We need a low-profile digital steering servo for small RC cars and crawlers. These get driven through puddles and mud, and the standard-height servo doesn't fit under the low bodies. Figure on 50,000 a year. It's a mid-priced product: it has to last, but nobody pays extra for show.

It must drop into the usual 41 x 21 mm opening in a 3 mm chassis plate and use the standard mounting pattern, four 5.1 mm holes at 49.5 x 10 mm. Keep it under 32 mm high without the shaft, with no more than 22 mm below the mounting face, and under 50 g with everything in the pack. The output is the standard 25-tooth spline, 5.9 mm across, with an M3 screw. The lead needs at least 300 mm and the universal three-way plug at 2.54 mm pitch. It lives off the receiver, 4.8 to 6 V and 6 W at most. At 6 V I want 0.38 N m at stall for a couple of seconds (1.9 kg on a link 20 mm out), 0.13 N m for as long as the driver likes, and 400 degrees a second. Steering needs 60 degrees each way, it must never run past its own position sensing, and slop at the horn should stay under 1.5 degrees. Aim for IP67. Pack a single-arm horn and a three-arm one, both for ball studs with a 2.5 mm hexagon.

We're a small-drives shop that moulds and machines its own parts. Two limits to know about: our gear hobs can't cut anything as fine as that spline, and the saw can't hold pieces shorter than about 20 mm.

The designer's answer:

## What the steering link asks

A link 20 mm out that pulls 19 N needs 19 × 0.020 = 0.38 N m. That is the short load. The steady one is 0.13 N m, or 6.5 N. At 400 deg/s the output turns at 67 rpm, so a small fast motor needs a large reduction.

The supply allows 6 W. I take a coreless motor of 14,400 rpm that stalls at 3.8 mN m on 1 A, and gear it 195 : 1:

- Stall: 3.8 mN m × 195 × 0.6 efficiency, less 3% in bridge and lead and 0.012 N m at the shaft seal, is 0.42 N m.
- Speed: 14,400 / 195 is 443 deg/s free. The seal's drag brings it to about 430.

The teeth and shaft are sized for 0.42 N m, since the motor can give it.

## Folding 195 : 1 into a 40 mm case

The chassis opening fixes the case at 40 x 20.3 mm. With 1.3 mm walls the room inside is 37.4 x 17.7.

| Choice | Taken | Weighed against it | Why that loses |
|---|---|---|---|
| Motor | upright, 14 across, 11 long | a 20 mm long can, upright | 9 mm more height: 37.8 against a limit of 32 |
| Axes | three; gears 1 and 3 share a pin, gear 2 turns above the motor | each gear on its own axis, in a row | 9 + 9 + 9 + 10.8 = 37.8 from motor to output, longer than the room |
| Meshes | four | three of 5.8 : 1 | ten teeth at module 0.4 need a 23 mm wheel in a 17.7 room |
| Last mesh | 13 : 41 at 10.8 mm | 12 : 38 at 10 mm | the 14.08 mm third wheel would cut 0.49 into the shaft, 6.9 mm thick there |
| Band round the motor | aluminium | glass-filled nylon | conducts heat several hundred times worse |

The fold puts only 19.8 mm between motor and output. Its price is gear 2, which must turn over the motor's pinion. A bridge in the gear deck covers that pinion and carries gear 2's pin, and gear 2 is a hat that turns around the bridge. Tiers that overlap lie at least 0.4 mm apart as drawn, and 0.25 mm with every float taken up.

## Teeth that survive a stall

Each mesh keeps 88% of the torque (0.6 over four). Root stress is force / (width × module × 0.3), with 0.3 as a cautious form factor. Yield is about 65 MPa in acetal and 300 in half-hard C360.

| Mesh | Teeth, module | Force | Stress in the wheel |
|---|---|---|---|
| Motor to gear 1 | 10 : 50, 0.3 | 3.8 / 1.5 = 2.5 N | 28 MPa, acetal |
| Gear 1 to gear 2 | 12 : 48, 0.3 | 16.7 / 1.8 = 9.3 N | 86 MPa, brass |
| Gear 2 to gear 3 | 11 : 34, 0.4 | 59 / 2.2 = 27 N | 140 MPa, brass |
| Gear 3 to output | 13 : 41, 0.4 | 420 / 8.2 = 51 N | 142 MPa, brass |

Acetal keeps the fastest mesh quiet. The pinions of the last two meshes are hardened steel, because each of their teeth works about three times as often as a wheel tooth. Their teeth run on as stubs into a broached hole in the wheel, so flanks carry the torque and not friction alone.

The shared pin is 2 mm thick and spans 9.6 mm. With gear 3's two meshes taken at mid-span, (54 + 29) × 9.6 / 4 = 199 N mm gives 254 MPa, where hardened steel yields at over 1000.

## One output piece for wheel, stops and sensor

Wheel, journals and spline are one brass piece. A 6 x 10 x 3 ball bearing carries it under the roof, and a 5 mm plastic bush carries its foot, 12.35 mm lower between centres. The worst side load comes from a link on the three-arm horn's inner hole, 13 mm out, which pulls 32 N at 0.42 N m. At the outer face of that horn's boss, 13.45 mm above the bearing's centre, that puts 67 N on the bearing, and a ball further out adds 2.6 N per millimetre. The mesh can add 30 N. The bearing stands about 200 N at rest. The shaft's neck, 5.1 mm round the M3 thread, sees about 42 MPa.

A steel pin in the wheel meets two ribs of the top case at 90 degrees each way. The potentiometer has 220 degrees of track, so 20 are spare at each end. Its flatted socket lies in the same piece as the pin, so sensor and stops can't get out of step.

The spline is too fine for our hobs. Broaches cut it from outside and run out in a round neck below the teeth.

## Keeping water out of four case pieces

The case splits into cover, metal band, gear deck and top case. At each joint a lip pilots the next piece, and a rubber ring lies round it, inside the four corner screws. The rings at the metal band are 0.7 mm cord in 0.53 mm grooves, squeezed 24%. Between the two mouldings, which may warp, lies an oval gasket 1.15 mm high. If that joint opens by 0.1 mm, it keeps 16% squeeze; the cord would keep 10%.

An O-ring seals the shaft above the bearing, squeezed 17%. The horn screw's hole and the sensor's socket are both blind, with 1.5 mm of brass between their drill points. Each lead wire passes its own hole in a grommet, 0.2 mm tight.

## Motor heat and the board

Stall puts nearly 6 W into the motor. After 2 s the controller cuts the current to a third: (1/3)² × 6 Ω is 0.7 W. That still gives 3.8 / 3 × 195 × 0.6 less the seal's drag, or 0.136 N m. Two jaws of the aluminium band stand 0.2 mm off the can and take its heat through paste.

In a reversal at full speed the motor's own voltage adds to the supply: (6 + 6) / 6 Ω would be about 2 A, or 12 W. So the controller first lets the bridge short the motor, which gives 6 / 6 Ω = 1 A, and feeds in the supply only as the motor slows. The current stays at the stall value, and a reversal takes a little longer.

The board lies beside the motor, under the potentiometer. It carries the controller, an H-bridge and a 3.3 V regulator. Three wires come from the receiver, two go to the motor and three to the sensor. None crosses the moving joint.

## How the pieces are made

| Pieces | Material | Process, and what it asks |
|---|---|---|
| Top case, gear deck, bottom cover | PA6-GF30 | injection moulded; draft, and seats that open up or down |
| Middle case | aluminium 6063-T6 | extruded, sawn, faced, notched, drilled, anodised; one constant section |
| Output shaft | brass C360 | turned, hobbed, broached |
| Second and third wheel | brass C360 | turned, broached, hobbed on that hole |
| Motor and first pinion | brass C360 | turned, hobbed |
| Second and third pinion | steel 42CrMo4 | turned, hobbed through the spigot, hardened, phosphated |
| First wheel, both horns | acetal | injection moulded |
| Top seal, grommet | NBR | pressed in moulds |
| Board | FR4 | etched and populated in panels |
| Foam pad; label and sticker | foam; PET | die-cut |

Motor, potentiometer, bearing, bush, washer, pins, O-rings, screws and plug are bought.

## Building and opening it

1. Washer, bush, potentiometer and motor go on the deck.
2. Gear 1 slides 1.5 mm under the bridge into a shallow nest. Both pins follow, then gear 2, the output and gear 3.
3. The shaft seal and bearing are pressed into the top case on the bench, so the top goes on without force.
4. The metal band, wired and varnished board, grommet and cover close it from below. Four 2 x 20 screws reach 5.2 mm into the top case and form their threads there.

For service, the same four screws free the cover, and slack in the wires lets the board lift.

## Check against the brief

| Target | Verdict |
|---|---|
| 41 x 21 opening | 40.9 over the grommet's flange, 20.45 over the sticker; the lead end goes in first and the rubber tail must bend aside, so to be tested |
| Mounting holes, spline, M3, plug | met: 5.1 at 49.5 x 10; 25 teeth, 5.9 across; M3; three ways at 2.54 |
| Height under 32, under 22 below the mounting face | met: 28.8 and 19.7 |
| Under 50 g | 43 g estimated; to be weighed |
| Lead of 300 mm | met: 350 |
| 4.8 to 6 V, 6 W at most | not shown for every motor: about 5.9 W at stall on 6 V, with the bridge's loss, and no more in a reversal, where the controller holds the motor's current to the stall value. A coil 3% under 6 Ω passes 6 W, so the controller must cap the duty at stall; to be tested |
| 0.38 N m for 2 s | not shown: 0.42 with a cold coil and an estimated efficiency, but 0.38 with the coil 25 K warmer. Its heating in 2 s is to be worked out; if it's more, the motor must change |
| 0.13 N m steadily | 0.136 calculated on that same efficiency; torque and temperature to be tested, and the held current raised if it falls short |
| 400 deg/s | 430 calculated, with the greased gears' drag still to be added; to be tested |
| 60 degrees each way, inside the sensor's range | met up to stall, 71 N on the ribs: stops at 90, track to 110. A hit at full speed is still to be worked out |
| Slop under 1.5 degrees | teeth give 0.4; about 1 estimated with pins and bush. The horn's play on the spline can add 0.5, so its socket must be tighter; to be tested |
| IP67 | to be tested |
| Two horns for 2.5 mm hexagons | met as drawn: 2.64 across flats at the inner face. Draft takes 2 × 6.2 × tan 0.5° = 0.11 off the deepest hole, which leaves 2.53 at its outer end; from 2.56 it would leave only 2.45. The studs sit looser at the inner face for it; their fit is to be tested |
| Has to last | not shown: wear, tooth fatigue and creep in the acetal wheel's press fit are to be worked out, for hours the buyer has yet to name |
| Mid-priced, 50,000 a year | not costed; price and machine hours to be worked out before release |

Weak spots:

- The saw's limit means a 20.2 mm blank for an 8.5 mm band, so more than half the aluminium becomes chips.
- Gear centres depend on moulded pin seats, held to ±0.035 mm in size and to position zones of 0.1 and 0.115. The core pins will need correcting after the first mouldings. At the zones' worst, gears 2 and 3 lose 0.056 mm of backlash, even with the play in their bores taken up, and have only 0.04, so the distance between their pins needs a limit of its own.
- Under the lead, the lower case ring presses on the grommet and not on metal. I would look there first for a leak; the cure would be a closed hole in the band.
- Full torque lasts only 2 s, and nothing holds the output without power.
- No clutch protects the teeth, so a crash load from the wheels reaches them. That load is still to be worked out; if it's too much, the horn needs a spring or clutch.

design.py (build123d, millimetres) builds the pieces and their assembly, and ends with product, the parts list, where each made piece names the folder of its shop programs. Its other words: bodies: what moves as one, the first standing still; joins: how the copies of a body hold; joints: a tree, each at 0 in the pose drawn; stops: copies that meet at the end of a range; couples: gears, screws, belts and cables; cables: drawn only; order: each copy with the way it comes from, and how far; show: about six seconds of the product at work; stands: false if it is held, hung or bolted down; mounted: what a wall, door or bench holds; beside: lies by the product; yearly: how many are made in a year; spec: the ratings, loads, sizes and flows of such a product; drives: what moves each axis; tools: tool points with their payload; tolerances: datums, sizes and fits that matter, by piece. Part 1 of 2:

FILE: design.py
"""Low-profile waterproof digital steering servo, with its two horns and the horn screw."""

import math
from typing import NamedTuple

from build123d import *


# ---- Case: four stacked pieces, all drawn about the middle of the underside
CASE_L, CASE_W, CORNER_R = 40, 20.3, 1.2
MIDDLE_Z, DECK_Z, TOP_Z, ROOF_Z = 5, 13.5, 16, 28.8
DRAFT = 0.75
WALL = 1.3
ROOM_L, ROOM_W = CASE_L - 2 * WALL, CASE_W - 2 * WALL
ROOM_CUT, ROOM_R = 5.3, 1.6  # the room's corners pass inside the screws
LIP_H, LIP_T, LIP_PLAY, LEAD_IN = 1.3, 0.8, 0.1, 0.3  # a lip pilots each joint over 1 mm of straight wall
LIP_RIBS, LIP_RIB_W = (-10, 0, 10), 1  # ribs take up the play between the two halves of the gearbox
SEAL_CORD, GLAND_OUT, GLAND_H = 0.7, 0.75, 0.53  # a moulded groove round each lip reaches so far under the wall; its ring is squeezed 24%
TOP_SEAL_W, TOP_SEAL_H, TOP_GLAND_H, TOP_LIP_PLAY = 0.85, 1.15, 0.87, 0.3  # a taller gasket takes up the warp of two mouldings; squeezed 24%
SCREW_X, SCREW_Y = CASE_L / 2 - 2.3, CASE_W / 2 - 2.3
SCREWS = [(i * SCREW_X, j * SCREW_Y) for i in (1, -1) for j in (1, -1)]
SCREW_D, SCREW_L, SCREW_HEAD_D, SCREW_HEAD_H = 2, 20, 4, 1.1
SCREW_CLEAR, SCREW_PILOT, PILOT_DEPTH = 2.2, 1.65, 8
SCREW_SEAL_CORD, SCREW_SEAL_SEAT, SCREW_SEAL_H = 0.6, 3.5, 0.45
RELIEF, RELIEF_H, COVER_DRAFT, COVER_EDGE_R = 4.6, 1.2, 1.5, 0.5
FLOOR, FLOOR_R = 1.3, 0.5

# ---- Top case
CROWN_X, CROWN_Z, CROWN_R = 6, 27.7, 250
SHOULDER_CHAMFER, SEAM, BLEND_R = 0.85, 0.12, 0.2
ROOF_X0, ROOF_X1, ROOF_W, ROOF_FOOT_Z = -13.8, 0.9, 17, 26.2
ROOF_SLOPE, ROOF_SIDE_SLOPE = 56, 11  # degrees from upright
ROOF_BULGE_R, BULGE_BLEND_R = 2.4, 1.5
LABEL_X, LABEL_L, LABEL_W, LABEL_R, LABEL_T = -6.3, 13, 15.8, 0.6, 0.15
STICKER_D, STICKER_X, STICKER_Z = 10.5, 6, 20.6
RING_D, RING_Z, DOME_D, DOME_TOP_D, DOME_Z = 12.6, 28.1, 9.6, 8.2, 28.6
GROOVE_X, GROOVE_W, GROOVE_PITCH, GROOVE_DEPTH, GROOVE_Z = 1.1, 2.1, 4.2, 0.25, 24.7
GROOVE_KNEE_Y, GROOVE_ENDS_Y, GROOVE_SLANT = 9, (4.9, 6.5, 6.5), 27
TAB_Z, TAB_T, TAB_SPAN, TAB_W, TAB_R = 19.7, 3, 54.2, 18, 0.9
MOUNT_L, MOUNT_W, MOUNT_D, THROAT = 49.5, 10, 5.1, 2.8  # standard servo mounting pattern
TAB_RIB_SPAN, TAB_RIB_W, TAB_RIB_H = 49, 2, 1.1
CEILING_T = 1.2


# ---- Gear train, 195 : 1
class Gear(NamedTuple):
    module: float
    teeth: int
    shift: float
    backlash: float  # taken off each tooth
    angle: float = 20

    @property
    def tip_d(self):
        return self.module * (self.teeth + 2 + 2 * self.shift)

    @property
    def root_d(self):
        return self.module * (self.teeth - 2.5 + 2 * self.shift)


def centres(a, b):
    return a.module * (a.teeth + b.teeth) / 2


MOTOR_PINION, FIRST_WHEEL = Gear(0.3, 10, 0.4, 0.03), Gear(0.3, 50, -0.4, 0.03)
FIRST_PINION, SECOND_WHEEL = Gear(0.3, 12, 0.35, 0.03), Gear(0.3, 48, -0.35, 0.03)
SECOND_PINION, THIRD_WHEEL = Gear(0.4, 11, 0.4, 0.02), Gear(0.4, 34, -0.4, 0.02)
THIRD_PINION, OUTPUT_WHEEL = Gear(0.4, 13, 0.3, 0.018), Gear(0.4, 41, -0.3, 0.018)
OUTPUT_X = (CASE_L - CASE_W) / 2
MIDDLE_X = OUTPUT_X - centres(THIRD_PINION, OUTPUT_WHEEL)
MOTOR_X = MIDDLE_X - centres(MOTOR_PINION, FIRST_WHEEL)
TRAVEL = 90  # degrees each way to the stops

PIN_D, PIN_BORE, PIN_SEAT, PIN_GUIDE, PIN_BOSS_D = 2, 2.03, 1.98, 2.01, 3.8  # pins, running bores, seats below and above
MIDDLE_PIN_Z, MIDDLE_PIN_L, HAT_PIN_Z, HAT_PIN_L = 12.1, 14, 17.2, 10
PRESS, PLASTIC_PRESS, EDGE = 0.04, 0.08, 0.15  # in the brass wheels, in the acetal wheel
END_PLAY, GEAR_FLOAT, PIN_ROOM = 0.05, 0.15, 0.6  # under each gear, over each stack, over each pin
GEAR_GAP = 0.5  # between tiers that overlap; 0.25 is left with every float taken up
DECK_FLOOR_Z, NEST_DEPTH, FIRST_SLIDE = DECK_Z + 1.1, 0.2, 1.5  # gear 1 slides into a nest, which centres it until its pin is in
MOTOR_PINION_Z, MOTOR_PINION_H = 14.5, 1.6
FIRST_SPIGOT_D, FIRST_SPIGOT_H, FIRST_WHEEL_H, FIRST_HUB_D = 3.04, 1.4, 1, 5.4
SECOND_WHEEL_H, HAT_D, HAT_ROOM_D = 1.2, 9.6, 8
SECOND_SPIGOT_D, SECOND_SPIGOT_H, SECOND_PINION_H, SECOND_BORE = 4.4, 1.75, 2.6, 3.8
THIRD_SPIGOT_D, THIRD_SPIGOT_H, THIRD_WHEEL_H, THIRD_HUB_D, THIRD_BORE = 5.2, 2.3, 1.6, 7.2, 4.5
OUTPUT_WHEEL_H, THRUST_PLAY = 3, 0.15  # the output is drawn at the upper end of its play
FIRST_Z = DECK_FLOOR_Z - NEST_DEPTH + END_PLAY
HAT_Z = FIRST_Z + FIRST_SPIGOT_H + GEAR_GAP
THIRD_Z = HAT_Z + SECOND_WHEEL_H + GEAR_GAP
FIRST_PINION_H = THIRD_Z - END_PLAY - FIRST_Z - FIRST_SPIGOT_H
THIRD_PINION_H = OUTPUT_WHEEL_H + GEAR_GAP
THIRD_WHEEL_Z = THIRD_Z + THIRD_PINION_H
HAT_H = THIRD_WHEEL_Z - GEAR_GAP - HAT_Z
SECOND_Z = HAT_Z + HAT_H - SECOND_SPIGOT_H
OUTPUT_WHEEL_Z = THIRD_Z + THRUST_PLAY - END_PLAY
BEARING_Z = THIRD_WHEEL_Z + THIRD_WHEEL_H + GEAR_GAP + THRUST_PLAY - END_PLAY
HAT_BOSS_Z = SECOND_Z + SECOND_SPIGOT_H + SECOND_PINION_H + GEAR_FLOAT
MIDDLE_BOSS_Z = THIRD_WHEEL_Z + THIRD_SPIGOT_H + GEAR_FLOAT
STOP_R, STOP_PIN_L, STOP_RIB_T, STOP_RIB_Z = 5.9, 5, 2.6, THIRD_WHEEL_Z
BRIDGE_D, BRIDGE_W, BRIDGE_FACE, BRIDGE_Z, BRIDGE_ROOM_Z = 7.2, 6.4, 1, 17.7, 16.4  # carries gear 2 over the motor pinion

# ---- Output shaft, in one piece with its wheel
SPLINE_TEETH, SPLINE_D, SPLINE_ROOT_D = 25, 5.9, 5.2  # standard 25T servo spline
SHAFT_TOP_Z, SPLINE_H, SPLINE_CHAMFER, NECK_D, NECK_R = 33.5, 3.8, 0.3, 5.1, 0.5
NECK_Z = SHAFT_TOP_Z - SPLINE_H - NECK_R
SHAFT_CSK_D = 3.9
HORN_THREAD, HORN_TAP_DRILL, THREAD_DEPTH, TAP_DRILL_DEPTH = 3, 2.5, 6, 8  # M3, depths
BEARING_BORE, BEARING_D, BEARING_H, BEARING_RING_D = 6, 10, 3, 7.3  # MR106ZZ
JOURNAL_D, BEARING_SEAT_D, SHOULDER_D = BEARING_BORE - 0.008, BEARING_D - 0.03, 6.9  # the shaft slides in (g6), the outer ring is pressed
SHAFT_SEAL_D, SHAFT_SEAL_CORD, SHAFT_SEAL_BORE, SHAFT_SEAL_H = 5.8, 1, 7.65, 1.1  # squeezed 17%
BUSH_Z, BUSH_BORE, BUSH_D, BUSH_H, BUSH_BOSS_D = 11.4, 5, 7, 3, 9.2
BUSH_SEAT_D = BUSH_D - 0.04
WASHER_BORE, WASHER_T = 3.2, 0.5  # under the bush; it takes a push on the shaft
SHAFT_Z, FOOT_D = BUSH_Z + THRUST_PLAY, BUSH_BORE - 0.06  # the bush closes as it is pressed in
COLLAR_D, COLLAR_Z = 5.7, SHAFT_Z + BUSH_H + 0.1  # keeps the bush down, clear of the first wheel
FOOT_BORE, FOOT_BORE_DEPTH, KEYHOLE_D, KEYHOLE_FLAT, KEYHOLE_DEPTH = 3.3, 3, 3, 1.1, 7  # the sensor's flatted socket
KEYHOLE_DRILL, KEYHOLE_DRILL_DEPTH = 2 * KEYHOLE_FLAT, KEYHOLE_DEPTH + 4  # the pilot runs on to take the broach's chips

# ---- Motor, sensor and board
MOTOR_D, MOTOR_H, MOTOR_NOSE_D, MOTOR_NOSE_H, MOTOR_SHAFT_D = 14, 11, 4.5, 0.8, 1.5
NOSE_SEAT_D = MOTOR_NOSE_D + 0.06
MOTOR_SCREW_D, MOTOR_SCREW_L, MOTOR_SCREW_Y, MOTOR_THREAD_DEPTH = 1.6, 3, 5, 2.6  # two M1.6 in the motor's face
MOTOR_KNURL_D = 1.59  # over the ribs that bite into the pinion's drilled bore
MOTOR_TAG_X, MOTOR_TAG_Y, MOTOR_TAG_H = 3, 3, 1
CRADLE_D, CRADLE_T, CRADLE_FROM, CRADLE_TO, CRADLE_GAP = MOTOR_D + 0.4, 1.2, 32, 108, 7.2  # takes the motor's heat
POT_Z, POT_D, POT_H, POT_EAR_Y, POT_EAR_W, POT_EAR_T = 10, 9.6, 3.8, 6.4, 3.4, 0.8
POT_COLLAR_D, POT_COLLAR_H, POT_TAG_X, POT_TAG_Z = 4, 0.6, -6.2, -3.3
POT_SHAFT_D, POT_BORE_DEPTH, POT_PLAY, POT_END_PLAY = 3, 3, 0.1, 0.3  # its shaft floats further than the output can move
POT_TIP_ROOM, POT_TIP_SPRING, POT_SLIT, POT_SLIT_DEPTH = 0.6, 0.04, 0.6, 4  # the split tip springs in its socket
POT_SCREW_D, POT_SCREW_L = 1.4, 4
BOARD_Z, BOARD_T, BOARD_X0, BOARD_X1, BOARD_W, BOARD_CUT = 2.4, 0.8, -2.3, 17.5, 15.4, 4.6
PEGS, POSTS = [(1, 6), (1, -6)], [(13.4, 4.9), (13.4, -4.9)]
POST_D, PEG_D, PEG_HOLE = 2, 1.1, 1.2
PAD_PITCH, LEAD_PAD_X, POT_PAD_X, MOTOR_PAD_X, MOTOR_PAD_Y = 2, 14.3, 1, -0.9, 3.6
FOAM_X, FOAM_L, FOAM_W, FOAM_R, FOAM_T = 7.5, 10, 12, 1, 1.6  # squeezed 31%

# ---- Lead
WIRE_D = 1.25
INNER_WIRE_D = 0.7
NOTCH_W, NOTCH_H, GROMMET_SQUEEZE = 5.8, 2.8, 0.15
LEAD_Z = MIDDLE_Z + NOTCH_H / 2
WIRE_PITCH, WIRE_GRIP = 1.8, 0.2  # the ribbon is parted, and each wire is sealed and held in a hole of its own
GROMMET_FLANGE, GROMMET_TAIL, GROMMET_CATCH = 0.9, 3.5, 1.5
PLUG_L, PLUG_W, PLUG_H, PLUG_PITCH = 14, 7.9, 2.7, 2.54  # universal servo plug
LEAD_RUN = [(31, 0.7, 6.2), (39.5, 3.4, 5.2), (47, 5.2, 4), (55.5, 7.2, 2.6), (64.5, 8.6, 1.3),
            (78, 8.3, 0.7), (99, 8.9, 0.7), (121, 8.7, 0.7)]
LEAD_LOOP = [(164, 9), (198, 3), (218, -17), (218, -45), (200, -65), (175, -67), (156, -53), (150, -33)]  # 350 from case to plug
PLUG_AT = (150, -17, 0)

ARM_T, HEX_AF, HUB_D, HUB_EDGE_R = 3, 2.5, 10, 0.25  # the hexagons take 3 mm ball studs
SOCKET_DEPTH, SOCKET_PLAY, HORN_HOLE_D = 3.6, 0.02, 3.2
HORN_WEB, HORN_COUNTERBORE_D = 1.6, 6
BOSS_D, BOSS_DRAFT = 6.2, 2
MARK_DEPTH, EJECTOR_D, EJECTOR_Y, STAMP_D, STAMP_X = 0.1, 3, 3, 4, 8
SINGLE_HOLES, SINGLE_BOSS, SINGLE_BOSS_H = (15, 20), (20, 21.7), 3.2
SINGLE_ARMS = [(0, 24.9, SINGLE_HOLES)]  # angle, tip, holes
SINGLE_W, SINGLE_DRAFT, SINGLE_HUB_H, HUB_PIN_R, HUB_PIN_D = 12.1, 5, 5.4, 4, 1.1
SINGLE_RIM, RIM_H, RIM_DRAFT = 0.15, 1.5, 12
T_TIP, T_HOLES = 21.5, (13, 17.8)
T_ARMS = [(90, T_TIP, T_HOLES), (180, 22.3, (13.4, 18.5)), (270, T_TIP, T_HOLES)]
T_W, T_DRAFT, T_HUB_H, T_HUB_RING_D = 12, 3, 3.4, 7.8
T_BOSS_H = 2.4
HORN_SCREW_L, HORN_SCREW_HEAD_D, HORN_SCREW_HEAD_H, HORN_SCREW_TILT = 6, 5.6, 2.4, 12

UP = (Align.CENTER, Align.CENTER, Align.MIN)
DOWN = (Align.CENTER, Align.CENTER, Align.MAX)


def tan(degrees):
    return math.tan(math.radians(degrees))


def polar(r, degrees):
    return r * math.cos(math.radians(degrees)), r * math.sin(math.radians(degrees))


# ---- Shared sketches
def case_outline(z, inset=0):
    with BuildSketch(Plane.XY.offset(z)) as outline:
        RectangleRounded(CASE_L - 2 * inset, CASE_W - 2 * inset, CORNER_R)
    return outline.sketch


def room_corners(grow=0):
    x, y, cut = ROOM_L / 2 + grow, ROOM_W / 2 + grow, ROOM_CUT + grow * (2 - math.sqrt(2))
    half = [(x, cut - y), (x, y - cut), (x - cut, y), (cut - x, y)]
    return half + [(-u, -v) for u, v in half]


def room_outline(z, grow=0):
    """The eight-sided room that the lips, seals and their grooves follow."""
    with BuildSketch(Plane.XY.offset(z)) as outline:
        Polygon(*room_corners(grow), align=None)
        fillet(outline.vertices(), ROOM_R + grow)
    return outline.sketch


def gear_outline(gear, z=0):
    """Involute teeth, the first one on +x."""
    pitch_r, angle = gear.module * gear.teeth / 2, math.radians(gear.angle)
    base_r, root_r, tip_r = pitch_r * math.cos(angle), gear.root_d / 2, gear.tip_d / 2
    thickness = gear.module * (math.pi / 2 + 2 * gear.shift * math.tan(angle)) - gear.backlash

    def half_tooth(r):
        at = math.acos(min(base_r / r, 1))
        return math.degrees(thickness / (2 * pitch_r) + math.tan(angle) - angle - math.tan(at) + at)

    foot_r, pitch = max(base_r, root_r), 360 / gear.teeth
    flank = (foot_r, 0.55 * foot_r + 0.45 * tip_r, tip_r)
    with BuildLine() as tooth:
        for side in (-1, 1):
            ThreePointArc(*[polar(r, side * half_tooth(r)) for r in flank])
            if foot_r > root_r:
                Line(*[polar(r, side * half_tooth(foot_r)) for r in (root_r, foot_r)])
        ThreePointArc(*[polar(tip_r, side * half_tooth(tip_r)) for side in (-1, 0, 1)])
        ThreePointArc(*[polar(root_r, angle) for angle in (half_tooth(foot_r), pitch / 2, pitch - half_tooth(foot_r))])
    with BuildSketch(Plane.XY.offset(z)) as outline:
        make_face([edge.rotate(Axis.Z, k * pitch) for k in range(gear.teeth) for edge in tooth.edges()])
    return outline.sketch


def serration(z, play=0):
    """The spline's V teeth, with a small land at tip and root."""
    pitch, root_r, tip_r = 360 / SPLINE_TEETH, SPLINE_ROOT_D / 2 + play, SPLINE_D / 2 + play
    tooth = ((root_r, -0.4), (tip_r, -0.1), (tip_r, 0.1), (root_r, 0.4))
    with BuildSketch(Plane.XY.offset(z)) as outline:
        Polygon(*[polar(r, (k + part) * pitch) for k in range(SPLINE_TEETH) for r, part in tooth], align=None)
    return outline.sketch


def flatted(z, over=0):
    """The sensor's socket: a round with one flat toward +x, larger by over on its diameter."""
    with BuildSketch(Plane.XY.offset(z)) as section:
        Circle((KEYHOLE_D + over) / 2)
        with Locations((KEYHOLE_FLAT + over / 2, 0)):
            Rectangle(KEYHOLE_D, 2 * KEYHOLE_D, align=(Align.MIN, Align.CENTER), mode=Mode.SUBTRACT)
    return section.sketch


def stub_socket(gear, spigot_d, turn):
    """The hole in a wheel for the topped teeth of its pinion: tight on their tops, and driven by their flanks."""
    with BuildSketch() as section:
        add(gear_outline(gear).rotate(Axis.Z, turn))
        Circle((spigot_d - PRESS) / 2, mode=Mode.INTERSECT)
    return section.sketch


def second_socket():
    return stub_socket(SECOND_PINION, SECOND_SPIGOT_D, 0)


def third_socket():
    return stub_socket(THIRD_PINION, THIRD_SPIGOT_D, -180 / THIRD_WHEEL.teeth)


def half_section(*points, x=0):
    """A turned outline of (radius, height) points about the upright axis at x."""
    with BuildSketch(Plane.XZ) as section:
        Polygon(*[(x + r, z) for r, z in points], align=None)
    return section.sketch


def upright(x):
    return Axis((x, 0, 0), (0, 0, 1))


def crown(drop=0):
    """Side view of all that lies under the top case's long arc."""
    ends = [(x, CROWN_Z - drop - (x - CROWN_X) ** 2 / (2 * CROWN_R)) for x in (-CASE_L, CROWN_X, CASE_L)]
    with BuildSketch(Plane.XZ) as side:
        with BuildLine():
            ThreePointArc(*ends)
            Polyline(ends[2], (CASE_L, 0), (-CASE_L, 0), ends[0])
        make_face()
    return side.sketch


def roof_outline(z, inset=0):
    drop = ROOF_Z - z
    x0, x1 = ROOF_X0 - drop * tan(ROOF_SLOPE) + inset, ROOF_X1 + drop * tan(3) - inset
    y = ROOF_W / 2 + drop * tan(ROOF_SIDE_SLOPE) - inset
    half = [(x1, y - 0.3), (x1 - 0.3, y), (x0 + 1.1, y), (x0, y - 0.5)]
    with BuildSketch(Plane.XY.offset(z)) as outline:
        Polygon(*half, *[(u, -v) for u, v in reversed(half)], align=None)
    return outline.sketch


# ---- Case
def shoulder(inset=0):
    """The crowned and chamfered body of the top case, widest at the tabs' underside."""
    with BuildPart() as body:
        extrude(case_outline(TAB_Z, inset), ROOF_Z - TAB_Z, taper=DRAFT)
        extrude(crown(inset), CASE_W, both=True, mode=Mode.INTERSECT)
        chamfer(body.faces().sort_by(Axis.Z)[-1].edges(), SHOULDER_CHAMFER)
        extrude(case_outline(TAB_Z, inset), TOP_Z - TAB_Z, taper=DRAFT)
    return body.part


def grooves():
    """Three slanted flutes that run over each shoulder beside the shaft."""
    with BuildPart() as flutes:
        with BuildSketch(Plane.XY.offset(GROOVE_Z)):
            for k, end_y in enumerate(GROOVE_ENDS_Y):
                x = GROOVE_X + k * GROOVE_PITCH
                edge = [(x, CASE_W), (x, GROOVE_KNEE_Y), (x + (GROOVE_KNEE_Y - end_y) * tan(GROOVE_SLANT), end_y)]
                Polygon(*edge, *[(u + GROOVE_W, v) for u, v in reversed(edge)], align=None)
            mirror(about=Plane.XZ)
        extrude(amount=ROOF_Z - GROOVE_Z)
        add(shoulder(GROOVE_DEPTH), mode=Mode.SUBTRACT)
    return flutes.part


def gear_room():
    """The hollow of the top case, less its bosses and stop ribs."""
    ceiling_z = ROOF_Z - LABEL_T - CEILING_T
    with BuildPart() as room:
        extrude(crown(CEILING_T), CASE_W, both=True)
        loft([roof_outline(ROOF_FOOT_Z - CEILING_T, 2), roof_outline(ceiling_z, 2)], ruled=True)
        extrude(room_outline(TOP_Z), ROOF_Z - TOP_Z, taper=DRAFT, mode=Mode.INTERSECT)
        # Bosses for the bearing and the two gear pins
        for x, d, z in ((OUTPUT_X, BEARING_D + 2 * CEILING_T, BEARING_Z),
                        (MIDDLE_X, PIN_BOSS_D + 0.4, MIDDLE_BOSS_Z),
                        (MOTOR_X, PIN_BOSS_D + 0.4, HAT_BOSS_Z)):
            with BuildSketch(Plane.XY.offset(z)), Locations((x, 0)):
                Circle(d / 2)
            extrude(amount=ROOF_Z - z, taper=-DRAFT, mode=Mode.SUBTRACT)
        # The stop pin meets these two ribs
        with BuildSketch(Plane.XY.offset(STOP_RIB_Z)):
            with Locations((OUTPUT_X - PIN_D / 2 - STOP_RIB_T / 2 - 0.02, 0)), GridLocations(0, BEARING_D + 5, 1, 2):
                Rectangle(STOP_RIB_T, 4.8)
        extrude(amount=ROOF_Z - STOP_RIB_Z, taper=-DRAFT, mode=Mode.SUBTRACT)
    return room.part


def roof():
    """The raised roof over the gears, with a bulge over the middle pin."""
    with BuildPart() as raised:
        loft([roof_outline(ROOF_FOOT_Z), roof_outline(ROOF_Z)], ruled=True)
        with BuildSketch(Plane.XY.offset(ROOF_Z)):
            Circle(ROOF_BULGE_R)
        extrude(amount=ROOF_FOOT_Z - ROOF_Z, taper=-3)
        fillet(raised.edges(Select.NEW).filter_by_position(Axis.Z, ROOF_FOOT_Z + 1, ROOF_Z - 1), BULGE_BLEND_R)
        fillet(raised.faces().sort_by(Axis.Z)[-1].edges(), BLEND_R)
    return raised.part


def tabs():
    """Both mounting tabs, with their ribs and open holes."""
    with BuildPart() as plate:
        with BuildSketch(Plane.XY.offset(TAB_Z)):
            RectangleRounded(TAB_SPAN, TAB_W, TAB_R)
        extrude(amount=TAB_T, taper=DRAFT)
        with BuildSketch(Plane.XY.offset(TAB_Z)):
            with GridLocations(MOUNT_L, MOUNT_W, 2, 2):
                Circle(MOUNT_D / 2)
        extrude(amount=TAB_T, taper=-DRAFT, mode=Mode.SUBTRACT)
        fillet(plate.faces().sort_by(Axis.Z)[-1].edges(), BLEND_R)
        with BuildSketch(Plane.XY.offset(TAB_Z)):
            with GridLocations(TAB_SPAN, MOUNT_W, 2, 2):
                Rectangle(MOUNT_D, THROAT)
        extrude(amount=TAB_T, taper=-DRAFT, mode=Mode.SUBTRACT)
        with BuildSketch(Plane.XY.offset(TAB_Z + TAB_T)):
            SlotOverall(TAB_RIB_SPAN, TAB_RIB_W)
        extrude(amount=TAB_RIB_H, taper=3)
        fillet(plate.faces().sort_by(Axis.Z)[-1].edges(), BLEND_R)
    return plate.part


def make_top_case():
    with BuildPart() as case:
        add(shoulder())
        chamfer(case.faces().sort_by(Axis.Z)[0].edges(), SEAM)
        add(grooves(), mode=Mode.SUBTRACT)
        # Roof, with the label's recess
        add(roof())
        with BuildSketch(Plane.XY.offset(ROOF_Z)), Locations((LABEL_X, 0)):
            RectangleRounded(LABEL_L + 0.4, LABEL_W + 0.4, LABEL_R + 0.2)
        extrude(amount=-LABEL_T, mode=Mode.SUBTRACT)
        # Two rings round the shaft
        with BuildSketch(Plane.XZ) as rings, Locations((OUTPUT_X, 0)):
            Polygon((0, ROOF_FOOT_Z), (RING_D / 2 + 0.1, ROOF_FOOT_Z), (RING_D / 2, RING_Z), (DOME_D / 2, RING_Z),
                    (DOME_TOP_D / 2 + 0.2, DOME_Z), (0, DOME_Z), align=None)
            fillet(rings.vertices().group_by(Axis.Y)[1].sort_by(Axis.X)[-1], 0.25)
            fillet(rings.vertices().group_by(Axis.Y)[-1].sort_by(Axis.X)[-1], 0.6)
        revolve(axis=upright(OUTPUT_X))
        add(tabs())
        # Inside: room, bearing seat, seal bore, pin seats and screw pilots
        add(gear_room(), mode=Mode.SUBTRACT)
        seat_r, seat_z, seal_z = BEARING_SEAT_D / 2, BEARING_Z + BEARING_H, BEARING_Z + BEARING_H + SHAFT_SEAL_H
        revolve(half_section((0, STOP_RIB_Z), (seat_r + LEAD_IN + 0.03, STOP_RIB_Z), (seat_r + LEAD_IN, BEARING_Z),
                             (seat_r, BEARING_Z + LEAD_IN), (seat_r, seat_z),
                             (SHAFT_SEAL_BORE / 2 + 0.4, seat_z), (SHAFT_SEAL_BORE / 2, seat_z + LEAD_IN), (SHAFT_SEAL_BORE / 2, seal_z),
                             (JOURNAL_D / 2 + 0.1, seal_z), (JOURNAL_D / 2 + 0.1, ROOF_Z), (0, ROOF_Z), x=OUTPUT_X),
                upright(OUTPUT_X), mode=Mode.SUBTRACT)
        for x, z, end in ((MIDDLE_X, MIDDLE_BOSS_Z, MIDDLE_PIN_Z + MIDDLE_PIN_L),
                          (MOTOR_X, HAT_BOSS_Z, HAT_PIN_Z + HAT_PIN_L)):
            with Locations(Location((x, 0, z), (180, 0, 0))):
                CounterSinkHole(PIN_GUIDE / 2, PIN_GUIDE / 2 + LEAD_IN, end - z + PIN_ROOM, 90)
        with BuildSketch(Plane.XY.offset(TOP_Z)), Locations(*SCREWS):
            Circle(SCREW_PILOT / 2 + 0.03)
        extrude(amount=PILOT_DEPTH, taper=0.5, mode=Mode.SUBTRACT)
        with Locations(*[(x, y, TOP_Z) for x, y in SCREWS]):
            Cone(SCREW_CLEAR / 2, SCREW_PILOT / 2 - 0.1, 0.5, align=UP, mode=Mode.SUBTRACT)
    return case.part


def lip(z, way, play=LIP_PLAY):
    """The pilot of a case joint; it stands up (1) or down (-1) from the face at z."""
    with BuildPart() as pilot:
        extrude(room_outline(z, -play), way * LIP_H)
        chamfer(pilot.faces().sort_by(Axis.Z)[-1 if way > 0 else 0].edges(), LEAD_IN)
    return pilot.part


def lip_ribs():
    """Eight narrow ribs on the deck's upper lip, which the top case's wall slides onto without play."""
    with BuildPart() as ribs:
        add(lip(TOP_Z, 1, 0))
        extrude(room_outline(TOP_Z), -TOP_GLAND_H)
        with BuildSketch(Plane.XY.offset(DECK_Z)):
            Rectangle(CASE_L, LIP_RIB_W)
            with Locations(*[(x, 0) for x in LIP_RIBS]):
                Rectangle(LIP_RIB_W, CASE_W)
        extrude(amount=TOP_Z + LIP_H - DECK_Z, mode=Mode.INTERSECT)
    return ribs.part


def gland(z, way, depth=GLAND_H, play=LIP_PLAY):
    """The seal's groove in a face at z that looks up (1) or down (-1)."""
    with BuildPart() as groove:
        extrude(room_outline(z, GLAND_OUT), -way * depth)
        extrude(room_outline(z, -play), -way * depth, mode=Mode.SUBTRACT)
    return groove.part


def make_gear_deck():
    with BuildPart() as deck:
        extrude(case_outline(DECK_Z), TOP_Z - DECK_Z, taper=DRAFT)
        # All the rest lies inside the case
        for z, way, depth, play in ((TOP_Z, 1, TOP_GLAND_H, TOP_LIP_PLAY), (DECK_Z, -1, GLAND_H, LIP_PLAY)):
            add(gland(z, way, depth, play), mode=Mode.SUBTRACT)
            add(lip(z, way, play))
        add(lip_ribs())
        extrude(room_outline(DECK_FLOOR_Z, -TOP_LIP_PLAY - LIP_T), TOP_Z + LIP_H - DECK_FLOOR_Z, taper=-DRAFT, mode=Mode.SUBTRACT)
        with BuildSketch(Plane.XY.offset(DECK_FLOOR_Z)), Locations((MIDDLE_X + FIRST_SLIDE / 2, 0)):  # room for gear 1 and its way in
            SlotCenterToCenter(FIRST_SLIDE, FIRST_WHEEL.tip_d + 0.5)
        extrude(amount=TOP_Z + LIP_H - DECK_FLOOR_Z, taper=-DRAFT, mode=Mode.SUBTRACT)
        extrude(room_outline(DECK_Z, -LIP_PLAY - LIP_T), -LIP_H, mode=Mode.SUBTRACT)
        with Locations((MOTOR_X, 0, DECK_Z)):  # the lower lip gives way to the motor's cradle
            Box(CRADLE_GAP, CASE_W, LIP_H, align=DOWN, mode=Mode.SUBTRACT)
        with Locations(*SCREWS):
            Hole(SCREW_CLEAR / 2)
        with Locations((MOTOR_X, 0)), GridLocations(0, 2 * MOTOR_SCREW_Y, 1, 2):
            Hole(MOTOR_SCREW_D / 2 + 0.1)
        # Bridge over the motor pinion, open toward gear 1, with the seat of gear 2's pin
        with BuildSketch(Plane.XY.offset(DECK_FLOOR_Z)), Locations((MOTOR_X, 0)):
            Circle(BRIDGE_D / 2)
            with Locations((BRIDGE_FACE, 0)):
                Rectangle(BRIDGE_D, BRIDGE_W, align=(Align.MAX, Align.CENTER), mode=Mode.INTERSECT)
        extrude(amount=BRIDGE_Z - DECK_FLOOR_Z, taper=DRAFT)
        with Locations((MOTOR_X, 0, BRIDGE_ROOM_Z)):
            Cone(PIN_BOSS_D / 2, PIN_BOSS_D / 2 - 0.05, SECOND_Z - END_PLAY - BRIDGE_ROOM_Z, align=UP)
        revolve(pinion_room(), upright(MOTOR_X), mode=Mode.SUBTRACT)
        # Underneath: bosses for the middle pin, the bush and the sensor's screws, and the board's posts
        ears = [(OUTPUT_X, side * POT_EAR_Y) for side in (1, -1)]
        for places, d, z in (([(MIDDLE_X, 0)], PIN_BOSS_D - 0.1, MIDDLE_PIN_Z - 0.8), ([(OUTPUT_X, 0)], BUSH_BOSS_D, POT_Z),
                             (PEGS + POSTS, POST_D, BOARD_Z + BOARD_T)):
            with BuildSketch(Plane.XY.offset(z)), Locations(*places):
                Circle(d / 2)
            extrude(amount=DECK_Z - z, taper=-DRAFT)
        with BuildSketch(Plane.XY.offset(POT_Z)), Locations((OUTPUT_X, 0)):
            SlotCenterToCenter(2 * POT_EAR_Y, POT_EAR_W, rotation=90)
        extrude(amount=DECK_Z - POT_Z, taper=-DRAFT)
        with Locations(*[(x, y, BOARD_Z + BOARD_T) for x, y in PEGS]):
            Cone(PEG_D / 2 - 0.1, PEG_D / 2, BOARD_T + 0.3, align=DOWN)
        # Gear 1's nest, and the seats
        with Locations((MIDDLE_X, 0, DECK_FLOOR_Z)):
            Cone(FIRST_HUB_D / 2 + 0.1, FIRST_HUB_D / 2 + 0.1 + NEST_DEPTH, NEST_DEPTH, align=DOWN, mode=Mode.SUBTRACT)
        for x, z, end in ((MIDDLE_X, FIRST_Z - END_PLAY, MIDDLE_PIN_Z), (MOTOR_X, SECOND_Z - END_PLAY, HAT_PIN_Z)):
            with Locations((x, 0, z)):
                CounterSinkHole(PIN_SEAT / 2, PIN_SEAT / 2 + EDGE, z - end, 90)
        seat_r, collar_r, ledge_z = BUSH_SEAT_D / 2, POT_COLLAR_D / 2 + 0.05, BUSH_Z - WASHER_T
        revolve(half_section((0, POT_Z), (collar_r + LEAD_IN, POT_Z), (collar_r, POT_Z + LEAD_IN), (collar_r, ledge_z), (seat_r, ledge_z),
                             (seat_r, DECK_FLOOR_Z - LEAD_IN), (seat_r + LEAD_IN, DECK_FLOOR_Z), (0, DECK_FLOOR_Z), x=OUTPUT_X),
                upright(OUTPUT_X), mode=Mode.SUBTRACT)
        with BuildSketch(Plane.XY.offset(POT_Z)), Locations(*ears):
            Circle(0.41 * POT_SCREW_D)
        extrude(amount=POT_SCREW_L - 0.2, taper=0.5, mode=Mode.SUBTRACT)
    return deck.part


def pinion_room():
    """The hole in the deck that pilots the motor's nose and runs on under the bridge."""
    nose_r = NOSE_SEAT_D / 2
    return half_section((0, DECK_Z), (nose_r + LEAD_IN, DECK_Z), (nose_r, DECK_Z + LEAD_IN), (nose_r, DECK_Z + MOTOR_NOSE_H),
                        (nose_r - 0.13, BRIDGE_ROOM_Z), (0, BRIDGE_ROOM_Z), x=MOTOR_X)


def middle_section():
    """The extruded section: a tube with solid corners and two curved jaws that cradle the motor."""
    with BuildSketch() as section:
        add(case_outline(0))
        add(room_outline(0), mode=Mode.SUBTRACT)
        for side in (1, -1):
            with BuildLine():
                jaw = CenterArc((MOTOR_X, 0), (CRADLE_D + CRADLE_T) / 2, side * CRADLE_FROM, side * (CRADLE_TO - CRADLE_FROM))
            SlotArc(jaw, CRADLE_T)
            with Locations((MOTOR_X, side * (ROOM_W / 2 - 0.5))):
                Rectangle(4.4, 1.6)
    return section.sketch


def make_middle_case():
    with BuildPart() as middle:
        extrude(Plane.XY.offset(MIDDLE_Z) * middle_section(), DECK_Z - MIDDLE_Z)
        with Locations(*SCREWS):
            Hole(SCREW_CLEAR / 2)
        with Locations((CASE_L / 2, 0, MIDDLE_Z)):  # notch for the grommet
            Box(4 * WALL, NOTCH_W, NOTCH_H, align=UP, mode=Mode.SUBTRACT)
    return middle.part


def make_bottom_cover():
    with BuildPart() as cover:
        extrude(case_outline(MIDDLE_Z), -MIDDLE_Z, taper=COVER_DRAFT)
        fillet(cover.faces().sort_by(Axis.Z)[0].edges(), COVER_EDGE_R)
        # The screw heads lie in relieved corners
        with BuildSketch(Plane.XY.offset(RELIEF_H)), GridLocations(CASE_L, CASE_W, 2, 2):
            RectangleRounded(2 * RELIEF, 2 * RELIEF, SCREW_HEAD_D / 2)
        extrude(amount=-RELIEF_H, taper=-3, mode=Mode.SUBTRACT)
        # Groove, lip, hollow, and screw holes with seats for their seals
        add(gland(MIDDLE_Z, 1), mode=Mode.SUBTRACT)
        add(lip(MIDDLE_Z, 1))
        extrude(room_outline(FLOOR, -LIP_PLAY - LIP_T), MIDDLE_Z + LIP_H - FLOOR, taper=-DRAFT, mode=Mode.SUBTRACT)
        fillet(cover.edges(Select.LAST).group_by(Axis.Z)[0], FLOOR_R)
        # Gaps in the lip for the motor's cradle and the grommet let the cover seat one way round only
        with Locations((MOTOR_X, 0, MIDDLE_Z)):
            Box(CRADLE_GAP, CASE_W, LIP_H, align=UP, mode=Mode.SUBTRACT)
        with Locations((CASE_L / 2, 0, MIDDLE_Z)):
            Box(8 * WALL, NOTCH_W + GROMMET_CATCH, LIP_H, align=UP, mode=Mode.SUBTRACT)
        with Locations(*[(x, y, RELIEF_H) for x, y in SCREWS]):
            Cone(SCREW_CLEAR / 2, SCREW_CLEAR / 2 + 0.05, MIDDLE_Z - RELIEF_H, align=UP, mode=Mode.SUBTRACT)
            Cylinder(SCREW_SEAL_SEAT / 2, SCREW_SEAL_H, align=UP, mode=Mode.SUBTRACT)
    return cover.part


def make_top_seal():
    """An oval gasket, drawn about its middle plane; the lip's ribs hold it in its groove"""
    path = room_outline(0, GLAND_OUT - TOP_SEAL_W / 2).wire()
    with BuildPart() as seal:
        with BuildSketch(Plane(path @ 0, x_dir=(0, 0, 1), z_dir=path % 0)):
            Ellipse(TOP_SEAL_H / 2, TOP_SEAL_W / 2)
        sweep(path=path)
    return seal.part


def make_label():
    with BuildPart() as label:
        with BuildSketch():
            RectangleRounded(LABEL_L, LABEL_W, LABEL_R)
        extrude(amount=LABEL_T)
    return label.part


def make_sticker():
    with BuildPart() as sticker:
        Cylinder(STICKER_D / 2, LABEL_T, align=UP)
    return sticker.part


# ---- Gears, each from its underside
def pinion_outside(gear, width, spigot_d, spigot_h):
    """(radius, height) along a pinion's outside, from the end of its spigot."""
    return [(spigot_d / 2 - EDGE, 0), (spigot_d / 2, EDGE), (spigot_d / 2, spigot_h), (gear.tip_d / 2, spigot_h),
            (gear.tip_d / 2, spigot_h + width - EDGE), (gear.tip_d / 2 - EDGE, spigot_h + width)]


def pinion(gear, width, spigot_d, spigot_h):
    """A pinion that runs on a pin, with the spigot that is pressed into its wheel. A spigot larger than the root carries stubs of the teeth."""
    top = spigot_h + width
    with BuildPart() as part:
        revolve(half_section((PIN_BORE / 2, EDGE), (PIN_BORE / 2 + EDGE, 0), *pinion_outside(gear, width, spigot_d, spigot_h),
                             (PIN_BORE / 2, top)), Axis.Z)
        extrude(tooth_gaps(gear, 0), top, mode=Mode.SUBTRACT)
    return part.part


def tooth_gaps(gear, z):
    with BuildSketch() as gaps:
        Circle(gear.tip_d / 2 + 1)
        add(gear_outline(gear), mode=Mode.SUBTRACT)
    return Plane.XY.offset(z) * gaps.sketch


def make_motor_pinion():
    with BuildPart() as part:
        extrude(gear_outline(MOTOR_PINION), MOTOR_PINION_H)
        with Locations(Rotation(180, 0, 0)):
            CounterSinkHole(MOTOR_SHAFT_D / 2, MOTOR_SHAFT_D / 2 + EDGE, counter_sink_angle=90)
    return part.part


def make_first_pinion():
    return pinion(FIRST_PINION, FIRST_PINION_H, FIRST_SPIGOT_D, FIRST_SPIGOT_H)


def make_second_pinion():
    return pinion(SECOND_PINION, SECOND_PINION_H, SECOND_SPIGOT_D, SECOND_SPIGOT_H)


def make_third_pinion():
    return pinion(THIRD_PINION, THIRD_PINION_H, THIRD_SPIGOT_D, THIRD_SPIGOT_H)


def make_first_wheel():
    with BuildPart() as wheel:
        extrude(gear_outline(FIRST_WHEEL, FIRST_SPIGOT_H - FIRST_WHEEL_H), FIRST_WHEEL_H)
        Cylinder(FIRST_HUB_D / 2, FIRST_SPIGOT_H, align=UP)
        with Locations((0, 0, FIRST_SPIGOT_H)):
            CounterSinkHole((FIRST_SPIGOT_D - PLASTIC_PRESS) / 2, FIRST_SPIGOT_D / 2 + 0.1, counter_sink_angle=90)
    return wheel.part


def make_second_wheel():
    with BuildPart() as hat:
        extrude(gear_outline(SECOND_WHEEL), SECOND_WHEEL_H)
        Cylinder(HAT_D / 2, HAT_H, align=UP)
        Cylinder(HAT_ROOM_D / 2, HAT_H - SECOND_SPIGOT_H, align=UP, mode=Mode.SUBTRACT)
        with Locations((0, 0, HAT_H)):
            CounterSinkHole(SECOND_BORE / 2, SECOND_SPIGOT_D / 2 + EDGE, counter_sink_angle=90)
        extrude(second_socket(), HAT_H, mode=Mode.SUBTRACT)
    return hat.part


def make_third_wheel():
    with BuildPart() as wheel:
        extrude(gear_outline(THIRD_WHEEL), THIRD_WHEEL_H)
        Cylinder(THIRD_HUB_D / 2, THIRD_SPIGOT_H, align=UP)
        with Locations(Rotation(180, 0, 0)):
            CounterSinkHole(THIRD_BORE / 2, THIRD_SPIGOT_D / 2 + EDGE, counter_sink_angle=90)
        extrude(third_socket(), THIRD_SPIGOT_H, mode=Mode.SUBTRACT)
    return wheel.part


def drill_point(d):
    return d / 2 / tan(59)


def make_output_shaft():
    """The last wheel with its two journals and the spline, drawn at its height in the case. The stop pin and the sensor's flat both lie toward +x."""
    wheel_top = OUTPUT_WHEEL_Z + OUTPUT_WHEEL_H
    drill_z, thread_z = SHAFT_TOP_Z - TAP_DRILL_DEPTH, SHAFT_TOP_Z - THREAD_DEPTH
    bore_z, pilot_z = SHAFT_Z + FOOT_BORE_DEPTH, SHAFT_Z + KEYHOLE_DRILL_DEPTH
    with BuildPart() as shaft:
        with BuildSketch(Plane.XZ):
            with BuildLine():
                # The round neck runs out in the lead-in for bearing and seal
                neck = CenterArc((NECK_D / 2 + NECK_R, NECK_Z), NECK_R, 90, 135)
                Polyline(neck @ 1, (JOURNAL_D / 2, (neck @ 1).Y - JOURNAL_D / 2 + (neck @ 1).X), (JOURNAL_D / 2, BEARING_Z), (SHOULDER_D / 2, BEARING_Z),
                         (SHOULDER_D / 2, wheel_top), (COLLAR_D / 2, wheel_top), (COLLAR_D / 2, COLLAR_Z), (FOOT_D / 2, COLLAR_Z),
                         (FOOT_D / 2, SHAFT_Z + LEAD_IN), (FOOT_D / 2 - EDGE, SHAFT_Z),
                         (FOOT_BORE / 2 + EDGE, SHAFT_Z), (FOOT_BORE / 2, SHAFT_Z + EDGE), (FOOT_BORE / 2, bore_z),
                         (KEYHOLE_DRILL / 2, bore_z + drill_point(FOOT_BORE - KEYHOLE_DRILL)), (KEYHOLE_DRILL / 2, pilot_z),
                         (0, pilot_z + drill_point(KEYHOLE_DRILL)), (0, drill_z - drill_point(HORN_TAP_DRILL)), (HORN_TAP_DRILL / 2, drill_z),
                         (HORN_TAP_DRILL / 2, thread_z), (HORN_THREAD / 2, thread_z), (HORN_THREAD / 2, SHAFT_TOP_Z - (SHAFT_CSK_D - HORN_THREAD) / 2),
                         (SHAFT_CSK_D / 2, SHAFT_TOP_Z), (SPLINE_D / 2 - SPLINE_CHAMFER, SHAFT_TOP_Z),
                         (NECK_D / 2 + NECK_R, SHAFT_TOP_Z - SPLINE_CHAMFER - (NECK_D - SPLINE_D) / 2 - NECK_R), neck @ 0)
            make_face()
        revolve(axis=Axis.Z)
        with BuildSketch(Plane.XY.offset(NECK_Z)):
            Circle(SPLINE_D)
            add(serration(0), mode=Mode.SUBTRACT)
        extrude(amount=SHAFT_TOP_Z - NECK_Z, mode=Mode.SUBTRACT)
        # Wheel, sensor's socket and the stop pin's seat
        with BuildSketch(Plane.XY.offset(OUTPUT_WHEEL_Z)):
            add(gear_outline(OUTPUT_WHEEL))
            Circle(FOOT_BORE / 2, mode=Mode.SUBTRACT)
            with Locations((STOP_R, 0)):
                Circle(PIN_SEAT / 2, mode=Mode.SUBTRACT)
        extrude(amount=OUTPUT_WHEEL_H)
        extrude(flatted(SHAFT_Z), KEYHOLE_DEPTH, mode=Mode.SUBTRACT)
    return shaft.part

# ---- Board and lead
def board_corners():
    y = BOARD_W / 2
    return [(BOARD_X0, -y), (BOARD_X1 - BOARD_CUT, -y), (BOARD_X1, BOARD_CUT - y), (BOARD_X1, y - BOARD_CUT), (BOARD_X1 - BOARD_CUT, y), (BOARD_X0, y)]


def make_control_board():
    with BuildPart() as board:
        with BuildSketch():
            Polygon(*board_corners(), align=None)
            with Locations(*PEGS):
                Circle(PEG_HOLE / 2, mode=Mode.SUBTRACT)
        extrude(amount=BOARD_T)
    return board.part


def make_foam_pad():
    with BuildPart() as pad:
        with BuildSketch():
            RectangleRounded(FOAM_L, FOAM_W, FOAM_R)
        extrude(amount=FOAM_T)
    return pad.part


def make_grommet():
    """Drawn along z from the case's outer face; x runs across the ribbon, and y is up."""
    cover_wall = WALL + LIP_PLAY + LIP_T
    with BuildPart() as grommet:
        # Flange and tail stand low, so that the servo tilts into its opening in the chassis
        with BuildSketch():
            RectangleRounded(NOTCH_W + 2, NOTCH_H + 0.6, 0.8)
        extrude(amount=GROMMET_FLANGE)
        with BuildSketch(Plane.XY.offset(GROMMET_FLANGE)):
            RectangleRounded(NOTCH_W + 1, NOTCH_H + 0.2, 1)
        extrude(amount=GROMMET_TAIL - GROMMET_FLANGE, taper=4)
        # The neck is squeezed all round in the notch; the inner flange catches above it, and the hook behind the cover's wall
        for z0, z1, width, low, high in ((0, -WALL, NOTCH_W + 2 * GROMMET_SQUEEZE, -GROMMET_SQUEEZE, NOTCH_H + GROMMET_SQUEEZE),
                                         (-WALL, -cover_wall, NOTCH_W + 1, -GROMMET_SQUEEZE, NOTCH_H + GROMMET_CATCH),
                                         (-cover_wall, -cover_wall - GROMMET_FLANGE, NOTCH_W, -GROMMET_CATCH, (NOTCH_H - WIRE_D) / 2 - 0.1)):
            with BuildSketch(Plane.XY.offset(z0)), Locations((0, low - NOTCH_H / 2)):
                Rectangle(width, high - low, align=(Align.CENTER, Align.MIN))
            extrude(amount=z1 - z0)
        with GridLocations(WIRE_PITCH, 0, 3, 1):
            Hole((WIRE_D - WIRE_GRIP) / 2)
    return grommet.part


# ---- Horns
def horn(arms, width, draft, hub_h, boss, boss_h, rim=0):
    """Round-ended arms, a boss under the first one between two radii, and a hub with the socket for the 25T servo spline."""
    top = ARM_T + hub_h
    with BuildPart() as part:
        for angle, tip, holes in arms:
            middle = polar((tip - width / 2) / 2, angle)
            with BuildSketch():
                SlotCenterPoint(middle, (0, 0), width)
            extrude(amount=ARM_T, taper=draft)
            if rim:  # the arm flares toward its outer face
                with BuildSketch():
                    SlotCenterPoint(middle, (0, 0), width + 2 * rim)
                extrude(amount=RIM_H, taper=RIM_DRAFT)
        fillet(part.faces().sort_by(Axis.Z)[-1].edges(), BLEND_R)
        with Locations((0, 0, ARM_T)):
            Cone(HUB_D / 2 + hub_h * tan(BOSS_DRAFT), HUB_D / 2, hub_h, align=UP)
        fillet(part.edges(Select.LAST).filter_by(GeomType.CIRCLE), HUB_EDGE_R)
        with BuildSketch():
            SlotCenterPoint(polar(sum(boss) / 2, arms[0][0]), polar(boss[1], arms[0][0]), BOSS_D)
        extrude(amount=-boss_h, taper=BOSS_DRAFT)
        # Socket, screw hole and the counterbore for the screw's head
        extrude(serration(top, SOCKET_PLAY), -SOCKET_DEPTH, mode=Mode.SUBTRACT)
        with Locations((0, 0, top)):
            Hole(HORN_HOLE_D / 2)
        with BuildSketch(Plane.XY.offset(top - SOCKET_DEPTH - HORN_WEB)):
            Circle(HORN_COUNTERBORE_D / 2)
        extrude(amount=-top, taper=-DRAFT, mode=Mode.SUBTRACT)
        for angle, tip, holes in arms:
            with BuildSketch(Plane.XY.offset(ARM_T)), Locations(*[polar(r, angle) for r in holes]):
                RegularPolygon(HEX_AF / 2 + 0.07, 6, major_radius=False, rotation=angle + 30)  # draft leaves 2.53 at the end of the deepest hole
            extrude(amount=-ARM_T - boss_h, taper=0.5, mode=Mode.SUBTRACT)
            # The round field at the arm's root, and the ejector marks
            with Locations(Location((0, 0, ARM_T), (0, 0, angle))):
                with Locations((STAMP_X, 0)):
                    Cylinder(STAMP_D / 2, MARK_DEPTH, align=DOWN, mode=Mode.SUBTRACT)
                with Locations((sum(holes) / 2, 0)), GridLocations(0, 2 * EJECTOR_Y, 1, 2):
                    Cylinder(EJECTOR_D / 2, MARK_DEPTH, align=DOWN, mode=Mode.SUBTRACT)
    return part.part


def make_single_horn():
    with BuildPart() as part:
        add(horn(SINGLE_ARMS, SINGLE_W, SINGLE_DRAFT, SINGLE_HUB_H, SINGLE_BOSS, SINGLE_BOSS_H, SINGLE_RIM))
        with Locations((SINGLE_HOLES[0] + 0.5, 0, ARM_T)):  # seam of the mould's insert for the tip
            Box(2 * MARK_DEPTH, SINGLE_W, MARK_DEPTH, align=DOWN, mode=Mode.SUBTRACT)
        with Locations(*[(*polar(HUB_PIN_R, angle), ARM_T + SINGLE_HUB_H) for angle in (90, 180, 270)]):
            Cylinder(HUB_PIN_D / 2, 0.6, align=DOWN, mode=Mode.SUBTRACT)
    return part.part


def make_t_horn():
    with BuildPart() as part:
        add(horn(T_ARMS, T_W, T_DRAFT, T_HUB_H, T_HOLES, T_BOSS_H))
        with Locations((0, 0, ARM_T + T_HUB_H)):
            Cylinder(T_HUB_RING_D / 2, MARK_DEPTH, align=DOWN, mode=Mode.SUBTRACT)
    return part.part


# ---- Bought parts
def make_motor_can():
    with BuildPart() as can:
        Cylinder(MOTOR_D / 2, MOTOR_H, align=DOWN)
        fillet(can.edges().filter_by(GeomType.CIRCLE), 0.4)
        Cylinder(MOTOR_NOSE_D / 2, MOTOR_NOSE_H, align=UP)
        with Locations((0, 0, -MOTOR_H)):
            Cylinder(2, 0.6, align=DOWN)
            with Locations((MOTOR_TAG_X, 0)), GridLocations(0, 2 * MOTOR_TAG_Y, 1, 2):
                Box(0.3, 1.2, MOTOR_TAG_H, align=DOWN)
        with Locations((0, 0, MOTOR_NOSE_H)):
            Hole(MOTOR_SHAFT_D / 2 + 0.02, MOTOR_H)
        with GridLocations(0, 2 * MOTOR_SCREW_Y, 1, 2):
            Hole(MOTOR_SCREW_D / 2, MOTOR_THREAD_DEPTH)
    return can.part


def make_motor_rotor():
    with BuildPart() as rotor:
        with Locations((0, 0, MOTOR_PINION_Z - DECK_Z)):
            Cylinder(MOTOR_SHAFT_D / 2, MOTOR_H, align=DOWN)
            Cylinder(MOTOR_KNURL_D / 2, MOTOR_PINION_H, align=UP)  # the knurl is drawn plain
        chamfer(rotor.edges().sort_by(Axis.Z)[-1], EDGE)
    return rotor.part


def make_potentiometer():
    with BuildPart() as body:
        Cylinder(POT_D / 2, POT_H, align=DOWN)
        Cylinder(POT_COLLAR_D / 2, POT_COLLAR_H, align=UP)
        with BuildSketch():
            SlotCenterToCenter(2 * POT_EAR_Y, POT_EAR_W, rotation=90)
            with GridLocations(0, 2 * POT_EAR_Y, 1, 2):
                Circle(POT_SCREW_D / 2 + 0.1, mode=Mode.SUBTRACT)
        extrude(amount=-POT_EAR_T)
        with Locations((POT_TAG_X, 0, POT_TAG_Z)), GridLocations(0, PAD_PITCH, 1, 3):
            Box(2.5, 0.9, 0.3, align=(Align.MIN, Align.CENTER, Align.CENTER))
        Hole((POT_SHAFT_D + POT_PLAY) / 2, POT_BORE_DEPTH)
    return body.part


def make_potentiometer_shaft():
    """Its split tip is drawn as it springs apart."""
    neck_z, tip_z = SHAFT_Z + FOOT_BORE_DEPTH - 1 - POT_Z, SHAFT_Z + KEYHOLE_DEPTH - POT_TIP_ROOM - POT_Z
    with BuildPart() as shaft:
        with BuildSketch(Plane.XY.offset(POT_END_PLAY - POT_BORE_DEPTH)):
            Circle(POT_SHAFT_D / 2)
        extrude(amount=neck_z + POT_BORE_DEPTH - POT_END_PLAY)
        extrude(flatted(neck_z, POT_TIP_SPRING), tip_z - neck_z)
        chamfer(shaft.faces().sort_by(Axis.Z)[-1].edges(), LEAD_IN)
        with Locations(((KEYHOLE_FLAT - KEYHOLE_D / 2) / 2, 0, tip_z)):
            Box(POT_SLIT, 2 * POT_SHAFT_D, POT_SLIT_DEPTH, align=DOWN, mode=Mode.SUBTRACT)
    return shaft.part


def ring(bore, outside, height, edge):
    with BuildPart() as part:
        Cylinder(outside / 2, height, align=UP)
        Hole(bore / 2)
        chamfer(part.edges().filter_by(GeomType.CIRCLE), edge)
    return part.part


def make_bush():
    return ring(BUSH_BORE, BUSH_D, BUSH_H, 0.2)


def make_thrust_washer():
    with BuildPart() as washer:
        Cylinder(BUSH_D / 2, WASHER_T, align=UP)
        Hole(WASHER_BORE / 2)
    return washer.part


def make_bearing_inner_ring():
    return ring(BEARING_BORE, BEARING_RING_D, BEARING_H, 0.1)


def make_bearing_outer_ring():
    with BuildPart() as part:
        add(ring(BEARING_RING_D + 0.06, BEARING_D, BEARING_H, 0.1))
        with Locations((0, 0, 0), (0, 0, BEARING_H)):  # the shields lie back from the faces
            Cylinder(BEARING_D / 2 - 0.6, 0.3, mode=Mode.SUBTRACT)
    return part.part


def make_pin(length):
    with BuildPart() as pin:
        Cylinder(PIN_D / 2, length, align=UP)
        chamfer(pin.edges().filter_by(GeomType.CIRCLE), 0.2)
    return pin.part


def make_o_ring(bore, cord):
    with BuildPart() as seal:
        Torus((bore + cord) / 2, cord / 2)
    return seal.part


def make_case_seal():
    """A ring as it lies stretched in its groove."""
    path = room_outline(0, SEAL_CORD / 2 - LIP_PLAY).wire()
    with BuildPart() as seal:
        with BuildSketch(Plane(path @ 0, z_dir=path % 0)):
            Circle(SEAL_CORD / 2)
        sweep(path=path)
    return seal.part


def pan_screw(d, length, head_d, head_h, point):
    """A cross-recessed pan head screw."""
    with BuildPart() as screw:
        with BuildSketch(Plane.XZ):
            with BuildLine():
                Polyline((0.28 * head_d, head_h), (0, head_h), (0, -length), (d / 2 - point, -length), (d / 2, point - length),
                         (d / 2, 0), (head_d / 2, 0), (head_d / 2, 0.4 * head_h))
                TangentArc((head_d / 2, 0.4 * head_h), (0.28 * head_d, head_h), tangent=(-0.15, 1))
            make_face()
        revolve(axis=Axis.Z)
        for angle in (0, 90):
            with BuildSketch(Plane.XZ.rotated((0, 0, angle))):
                Polygon((-0.3 * head_d, head_h), (-0.08 * head_d, 0.25 * head_h), (0.08 * head_d, 0.25 * head_h), (0.3 * head_d, head_h), align=None)
            extrude(amount=0.07 * head_d, both=True, mode=Mode.SUBTRACT)
    return screw.part


def make_case_screw():
    return pan_screw(SCREW_D, SCREW_L, SCREW_HEAD_D, SCREW_HEAD_H, 0.4)


def make_sensor_screw():
    return pan_screw(POT_SCREW_D, POT_SCREW_L, 2.7, 1.16, 0.5)


def make_motor_screw():
    return pan_screw(MOTOR_SCREW_D, MOTOR_SCREW_L, 3.2, 1.3, 0.2)


def make_horn_screw():
    return pan_screw(HORN_THREAD, HORN_SCREW_L, HORN_SCREW_HEAD_D, HORN_SCREW_HEAD_H, 0.35)


def make_plug():
    """The wires enter at y = 0, and the sockets open toward -y."""
    with BuildPart() as plug:
        Box(PLUG_W, PLUG_L, PLUG_H, align=(Align.CENTER, Align.MAX, Align.MIN))
        chamfer(plug.edges().filter_by(Axis.Y).group_by(Axis.Z)[-1], 0.5)
        with GridLocations(PLUG_PITCH, 0, 3, 1):
            with Locations((0, 0, PLUG_H / 2)):
                Box(1.7, 6, 1.7, mode=Mode.SUBTRACT)
            with Locations((0, -PLUG_L, PLUG_H / 2)):
                Box(0.9, 12, 0.9, mode=Mode.SUBTRACT)
            with Locations((0, -0.6 * PLUG_L, PLUG_H)):
                Box(1.4, 3, 0.8, mode=Mode.SUBTRACT)
    return plug.part


# ---- Wiring
def lead_wire(side):
    """One wire of the ribbon from its pad to the plug: 1 ground, 0 supply, -1 signal."""
    way = [["case", [LEAD_PAD_X, side * PAD_PITCH, BOARD_Z + BOARD_T], [0.1, 0, 1]],
           ["case", [ROOM_L / 2 - LIP_PLAY - LIP_T, side * WIRE_PITCH, LEAD_Z], [1, 0, 0]],
           ["case", [CASE_L / 2 + GROMMET_TAIL, side * WIRE_PITCH, LEAD_Z], [1, 0, 0]]]
    run = [Vector(point) for point in LEAD_RUN + [(x, y, LEAD_RUN[-1][2]) for x, y in LEAD_LOOP] + [(*PLUG_AT[:2], PLUG_H / 2)]]
    for k, point in enumerate(run[:-1]):
        heading = ((run[k + 1] - point).normalized() + (point - run[k - 1]).normalized()).normalized() if k else Vector(1, 0, 0)
        way.append(["case", list(point + Vector(-heading.Y, heading.X) * side * WIRE_D), list(heading)])
    return way + [["case", list(run[-1] + Vector(-side * PLUG_PITCH, 2)), [0, 1, 0]]]


def motor_wire(side):
    """With a bow of slack, so that the board can be lifted."""
    z = DECK_Z - MOTOR_H - 0.65
    return [["case", [MOTOR_X + MOTOR_TAG_X, side * MOTOR_TAG_Y, z], [0.15, side, 0]],
            ["case", [(MOTOR_X + MOTOR_TAG_X + MOTOR_PAD_X) / 2, side * 6.4, z], [1, 0, 0]],
            ["case", [MOTOR_PAD_X, side * MOTOR_PAD_Y, BOARD_Z], [0.1, -side, 0.4]]]
